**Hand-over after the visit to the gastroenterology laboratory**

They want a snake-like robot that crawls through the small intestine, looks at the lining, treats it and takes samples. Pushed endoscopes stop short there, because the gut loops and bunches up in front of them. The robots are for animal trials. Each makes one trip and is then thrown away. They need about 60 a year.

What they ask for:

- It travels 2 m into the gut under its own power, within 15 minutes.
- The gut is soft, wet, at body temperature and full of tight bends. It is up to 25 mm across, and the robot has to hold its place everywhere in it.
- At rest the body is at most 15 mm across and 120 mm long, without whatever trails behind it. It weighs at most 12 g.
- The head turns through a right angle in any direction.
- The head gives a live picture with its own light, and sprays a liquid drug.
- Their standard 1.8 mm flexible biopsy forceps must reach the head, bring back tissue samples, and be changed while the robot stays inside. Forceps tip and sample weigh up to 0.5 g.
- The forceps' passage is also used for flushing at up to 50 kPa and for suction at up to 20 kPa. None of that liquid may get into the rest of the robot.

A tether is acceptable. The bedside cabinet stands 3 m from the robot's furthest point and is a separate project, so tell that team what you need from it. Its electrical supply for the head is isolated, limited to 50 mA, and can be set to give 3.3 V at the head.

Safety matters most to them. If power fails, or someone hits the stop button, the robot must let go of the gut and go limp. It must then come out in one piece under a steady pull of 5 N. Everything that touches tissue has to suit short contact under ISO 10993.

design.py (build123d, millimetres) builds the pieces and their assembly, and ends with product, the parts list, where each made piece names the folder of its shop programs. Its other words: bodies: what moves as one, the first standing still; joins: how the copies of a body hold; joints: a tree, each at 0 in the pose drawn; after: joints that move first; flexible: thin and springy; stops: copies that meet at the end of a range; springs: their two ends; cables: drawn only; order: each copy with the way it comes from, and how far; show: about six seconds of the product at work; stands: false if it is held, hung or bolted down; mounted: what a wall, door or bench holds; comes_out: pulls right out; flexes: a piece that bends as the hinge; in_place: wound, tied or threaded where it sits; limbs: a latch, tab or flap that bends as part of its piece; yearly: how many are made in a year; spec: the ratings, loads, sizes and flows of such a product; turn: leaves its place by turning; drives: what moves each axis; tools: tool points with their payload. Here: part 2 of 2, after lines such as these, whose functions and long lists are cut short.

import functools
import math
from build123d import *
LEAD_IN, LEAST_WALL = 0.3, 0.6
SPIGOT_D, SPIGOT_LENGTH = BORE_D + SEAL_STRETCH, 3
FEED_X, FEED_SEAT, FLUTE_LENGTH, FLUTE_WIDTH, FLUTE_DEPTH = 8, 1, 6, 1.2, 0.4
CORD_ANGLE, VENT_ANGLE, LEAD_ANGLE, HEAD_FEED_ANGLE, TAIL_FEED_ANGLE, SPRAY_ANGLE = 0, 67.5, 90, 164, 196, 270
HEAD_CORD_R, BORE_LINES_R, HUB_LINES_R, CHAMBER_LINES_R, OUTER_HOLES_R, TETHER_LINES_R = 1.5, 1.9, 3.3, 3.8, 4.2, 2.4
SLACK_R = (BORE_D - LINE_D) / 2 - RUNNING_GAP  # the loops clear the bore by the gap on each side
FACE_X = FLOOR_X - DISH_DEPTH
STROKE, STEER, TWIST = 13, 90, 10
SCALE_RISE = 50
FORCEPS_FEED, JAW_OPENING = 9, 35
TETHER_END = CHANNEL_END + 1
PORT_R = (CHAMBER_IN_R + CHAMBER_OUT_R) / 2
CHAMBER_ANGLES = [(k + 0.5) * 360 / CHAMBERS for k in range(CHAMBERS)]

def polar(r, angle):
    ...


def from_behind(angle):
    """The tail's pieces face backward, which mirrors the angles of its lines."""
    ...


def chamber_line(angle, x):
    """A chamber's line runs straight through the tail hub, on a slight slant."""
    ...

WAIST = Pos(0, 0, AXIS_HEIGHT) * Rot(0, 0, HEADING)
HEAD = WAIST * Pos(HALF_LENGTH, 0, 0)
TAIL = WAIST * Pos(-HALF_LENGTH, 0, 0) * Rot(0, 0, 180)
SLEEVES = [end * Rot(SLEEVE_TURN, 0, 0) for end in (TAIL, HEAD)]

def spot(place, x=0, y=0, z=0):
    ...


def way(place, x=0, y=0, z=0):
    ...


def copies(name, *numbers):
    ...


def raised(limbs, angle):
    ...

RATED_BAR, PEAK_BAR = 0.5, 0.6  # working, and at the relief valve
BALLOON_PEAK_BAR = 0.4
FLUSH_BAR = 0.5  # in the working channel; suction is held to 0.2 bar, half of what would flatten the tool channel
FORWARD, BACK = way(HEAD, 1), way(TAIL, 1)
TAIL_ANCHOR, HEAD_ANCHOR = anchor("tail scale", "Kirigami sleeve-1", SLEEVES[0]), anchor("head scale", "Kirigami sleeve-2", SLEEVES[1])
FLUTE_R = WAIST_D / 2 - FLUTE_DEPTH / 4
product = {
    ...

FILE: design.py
    # The robot is bonded shut and used once; only the forceps is changed. It is built from the head backward: the head's lines are coiled round the channel in the open,
    # actuator and tail hub are threaded over them, and tail cap and jacket are drawn over the finished bundle, with the cord as the draw line.
    "order": [
        {"put": ["Head hub-1"]},
        {"put": ["Balloon-2"], "from": FORWARD, "travel": 16},
        {"put": copies("Cuff binding", 3, 4), "in_place": "wound"},
        {"group": "tip", "steps": [
            {"put": ["Camera board-1"]},
            {"put": ["Camera-1"], "from": FORWARD, "travel": 3},
            {"put": ["Nose cap-1"], "from": FORWARD, "travel": 4},
            {"put": copies("Lamp window", 1, 2), "from": FORWARD, "travel": 3},
            {"put": ["Spray nozzle-1"], "from": BACK, "travel": 5}]},
        {"put": ["@tip"], "from": FORWARD, "travel": 6},
        {"put": ["Tool channel-1"], "from": BACK, "travel": 21},
        {"group": "body", "steps": [{"put": ["Bore coil-1"]}, {"put": ["Actuator-1"], "in_place": "poured"}]},  # its hoops are tied while it is still on the cores
        {"put": ["@body"], "from": BACK, "travel": 93},
        {"group": "tail end", "steps": [
            {"put": ["Tail hub-1"]},
            {"put": ["Balloon-1"], "from": BACK, "travel": 19},
            {"put": copies("Cuff binding", 1, 2), "in_place": "wound"}]},
        {"put": ["@tail end"], "from": BACK, "travel": 44},
        {"put": copies("Whipping", 1, 2), "in_place": "wound"},  # the lines are then glued into the tail hub, with a PTFE plug in its bore
        {"put": ["Stop collar-1"], "from": BACK, "travel": 22},  # with the body at rest it stands 2 out of the hub, and is knotted and glued from behind, in the open
        {"group": "gland", "steps": [  # glued round a PTFE pin, and cured and gauged before anything slides in it
            {"put": ["Tail cap-1"]},
            {"put": ["Tether channel-1"], "from": BACK, "travel": 5},
            {"put": ["Channel seal-1"], "from": FORWARD, "travel": 9},
            {"put": ["Gland ring-1"], "from": FORWARD, "travel": 8}]},
        {"put": ["@gland"], "from": BACK, "travel": 25},
        {"put": ["Tether jacket-1"], "from": BACK, "travel": 18},
        {"put": ["Jacket binding-1"], "in_place": "wound"},
        *[{"group": group, "steps": [
            {"put": [f"Kirigami sleeve-{n}"]},
            {"put": copies("Seam tape", *range(4 * n - 3, 4 * n + 1)), "from": outward, "travel": 21},
            *[{"put": [f"Band tape-{2 * n - inner}"], "from": way(SLEEVES[n - 1], 1 - 2 * inner), "travel": 3} for inner in (1, 0)]]}
          for n, group, outward in ((1, "tail sleeve", BACK), (2, "head sleeve", FORWARD))],
        {"put": ["Cup liner-1"], "from": FORWARD, "travel": 3},
        # Both sleeves go on dry, when all glue under them has cured, and glue is wicked in under their leading bands
        {"put": ["@tail sleeve"], "from": BACK, "travel": 42},
        {"put": ["@head sleeve"], "from": FORWARD, "travel": 21},
        {"put": ["Strain relief-1"], "from": BACK, "travel": 21},
        {"group": "forceps", "steps": [{"put": ["Forceps shaft-1", "Forceps jaw-1"]}, {"put": ["Forceps jaw-2"], "from": [0, 0, -1], "travel": 3}]},
        {"put": ["@forceps"], "from": BACK, "travel": 111},
    ],
    "show": [
        {"light": True, "move": raised(TAIL_ANCHOR, SCALE_RISE), "seconds": 0.4},
        {"move": {"extend": STROKE}, "seconds": 1},
        {"move": {**raised(HEAD_ANCHOR, SCALE_RISE), **raised(TAIL_ANCHOR, 0)}, "seconds": 0.5},
        {"move": {"extend": 0}, "seconds": 1},
        {"move": {**raised(HEAD_ANCHOR, 0), **raised(TAIL_ANCHOR, SCALE_RISE)}, "seconds": 0.5},
        {"move": {"steer.lean": 26}, "seconds": 0.5},
        {"move": {"steer.lean": 0, "steer.tilt": 26}, "seconds": 0.6},
        {"move": {"steer.lean": -26, "steer.tilt": 0}, "seconds": 0.6},
        {"move": {"forceps": FORCEPS_FEED}, "seconds": 0.4},
        {"move": {"upper jaw": JAW_OPENING, "lower jaw": JAW_OPENING}, "seconds": 0.3},
        {"move": {"upper jaw": 0, "lower jaw": 0}, "seconds": 0.3},
    ],
    "stands": False,
    "mounted": ["Kirigami sleeve-1"],  # nothing is bolted down: the wall of the gut holds whichever anchor is filled
    "spec": {
        "grams": 9,
        "volts": 3.3,
        "flows": [
            *[{"of": "air", "bar": PEAK_BAR, "in": spot(TAIL, *chamber_line(from_behind(angle), -1)), "out": spot(HEAD, -SPIGOT_LENGTH - 1, *polar(PORT_R, angle)), "bore": 0.5}
              for angle in CHAMBER_ANGLES],
            *[{"of": "air", "bar": BALLOON_PEAK_BAR, "in": spot(end, FEED_X, *polar(HUB_LINES_R, angle)), "out": spot(end, FEED_X + FEED_SEAT, *polar(FLUTE_R, angle)), "bore": 0.5}
              for end, angle in ((TAIL, from_behind(TAIL_FEED_ANGLE)), (HEAD, HEAD_FEED_ANGLE))],
            {"of": "water", "bar": FLUSH_BAR, "in": spot(TAIL, TETHER_END - LEAD_IN), "out": spot(HEAD, FACE_X - LEAD_IN / 2), "bore": 1},  # the working channel, past the forceps
            {"of": "air", "bar": 0, "in": spot(WAIST, 0, *polar(SLACK_R, VENT_ANGLE)), "out": spot(TAIL, TETHER_END - LEAD_IN, *polar(TETHER_LINES_R, from_behind(VENT_ANGLE))), "bore": 0.5},  # the bore's vent
        ],
    },
}
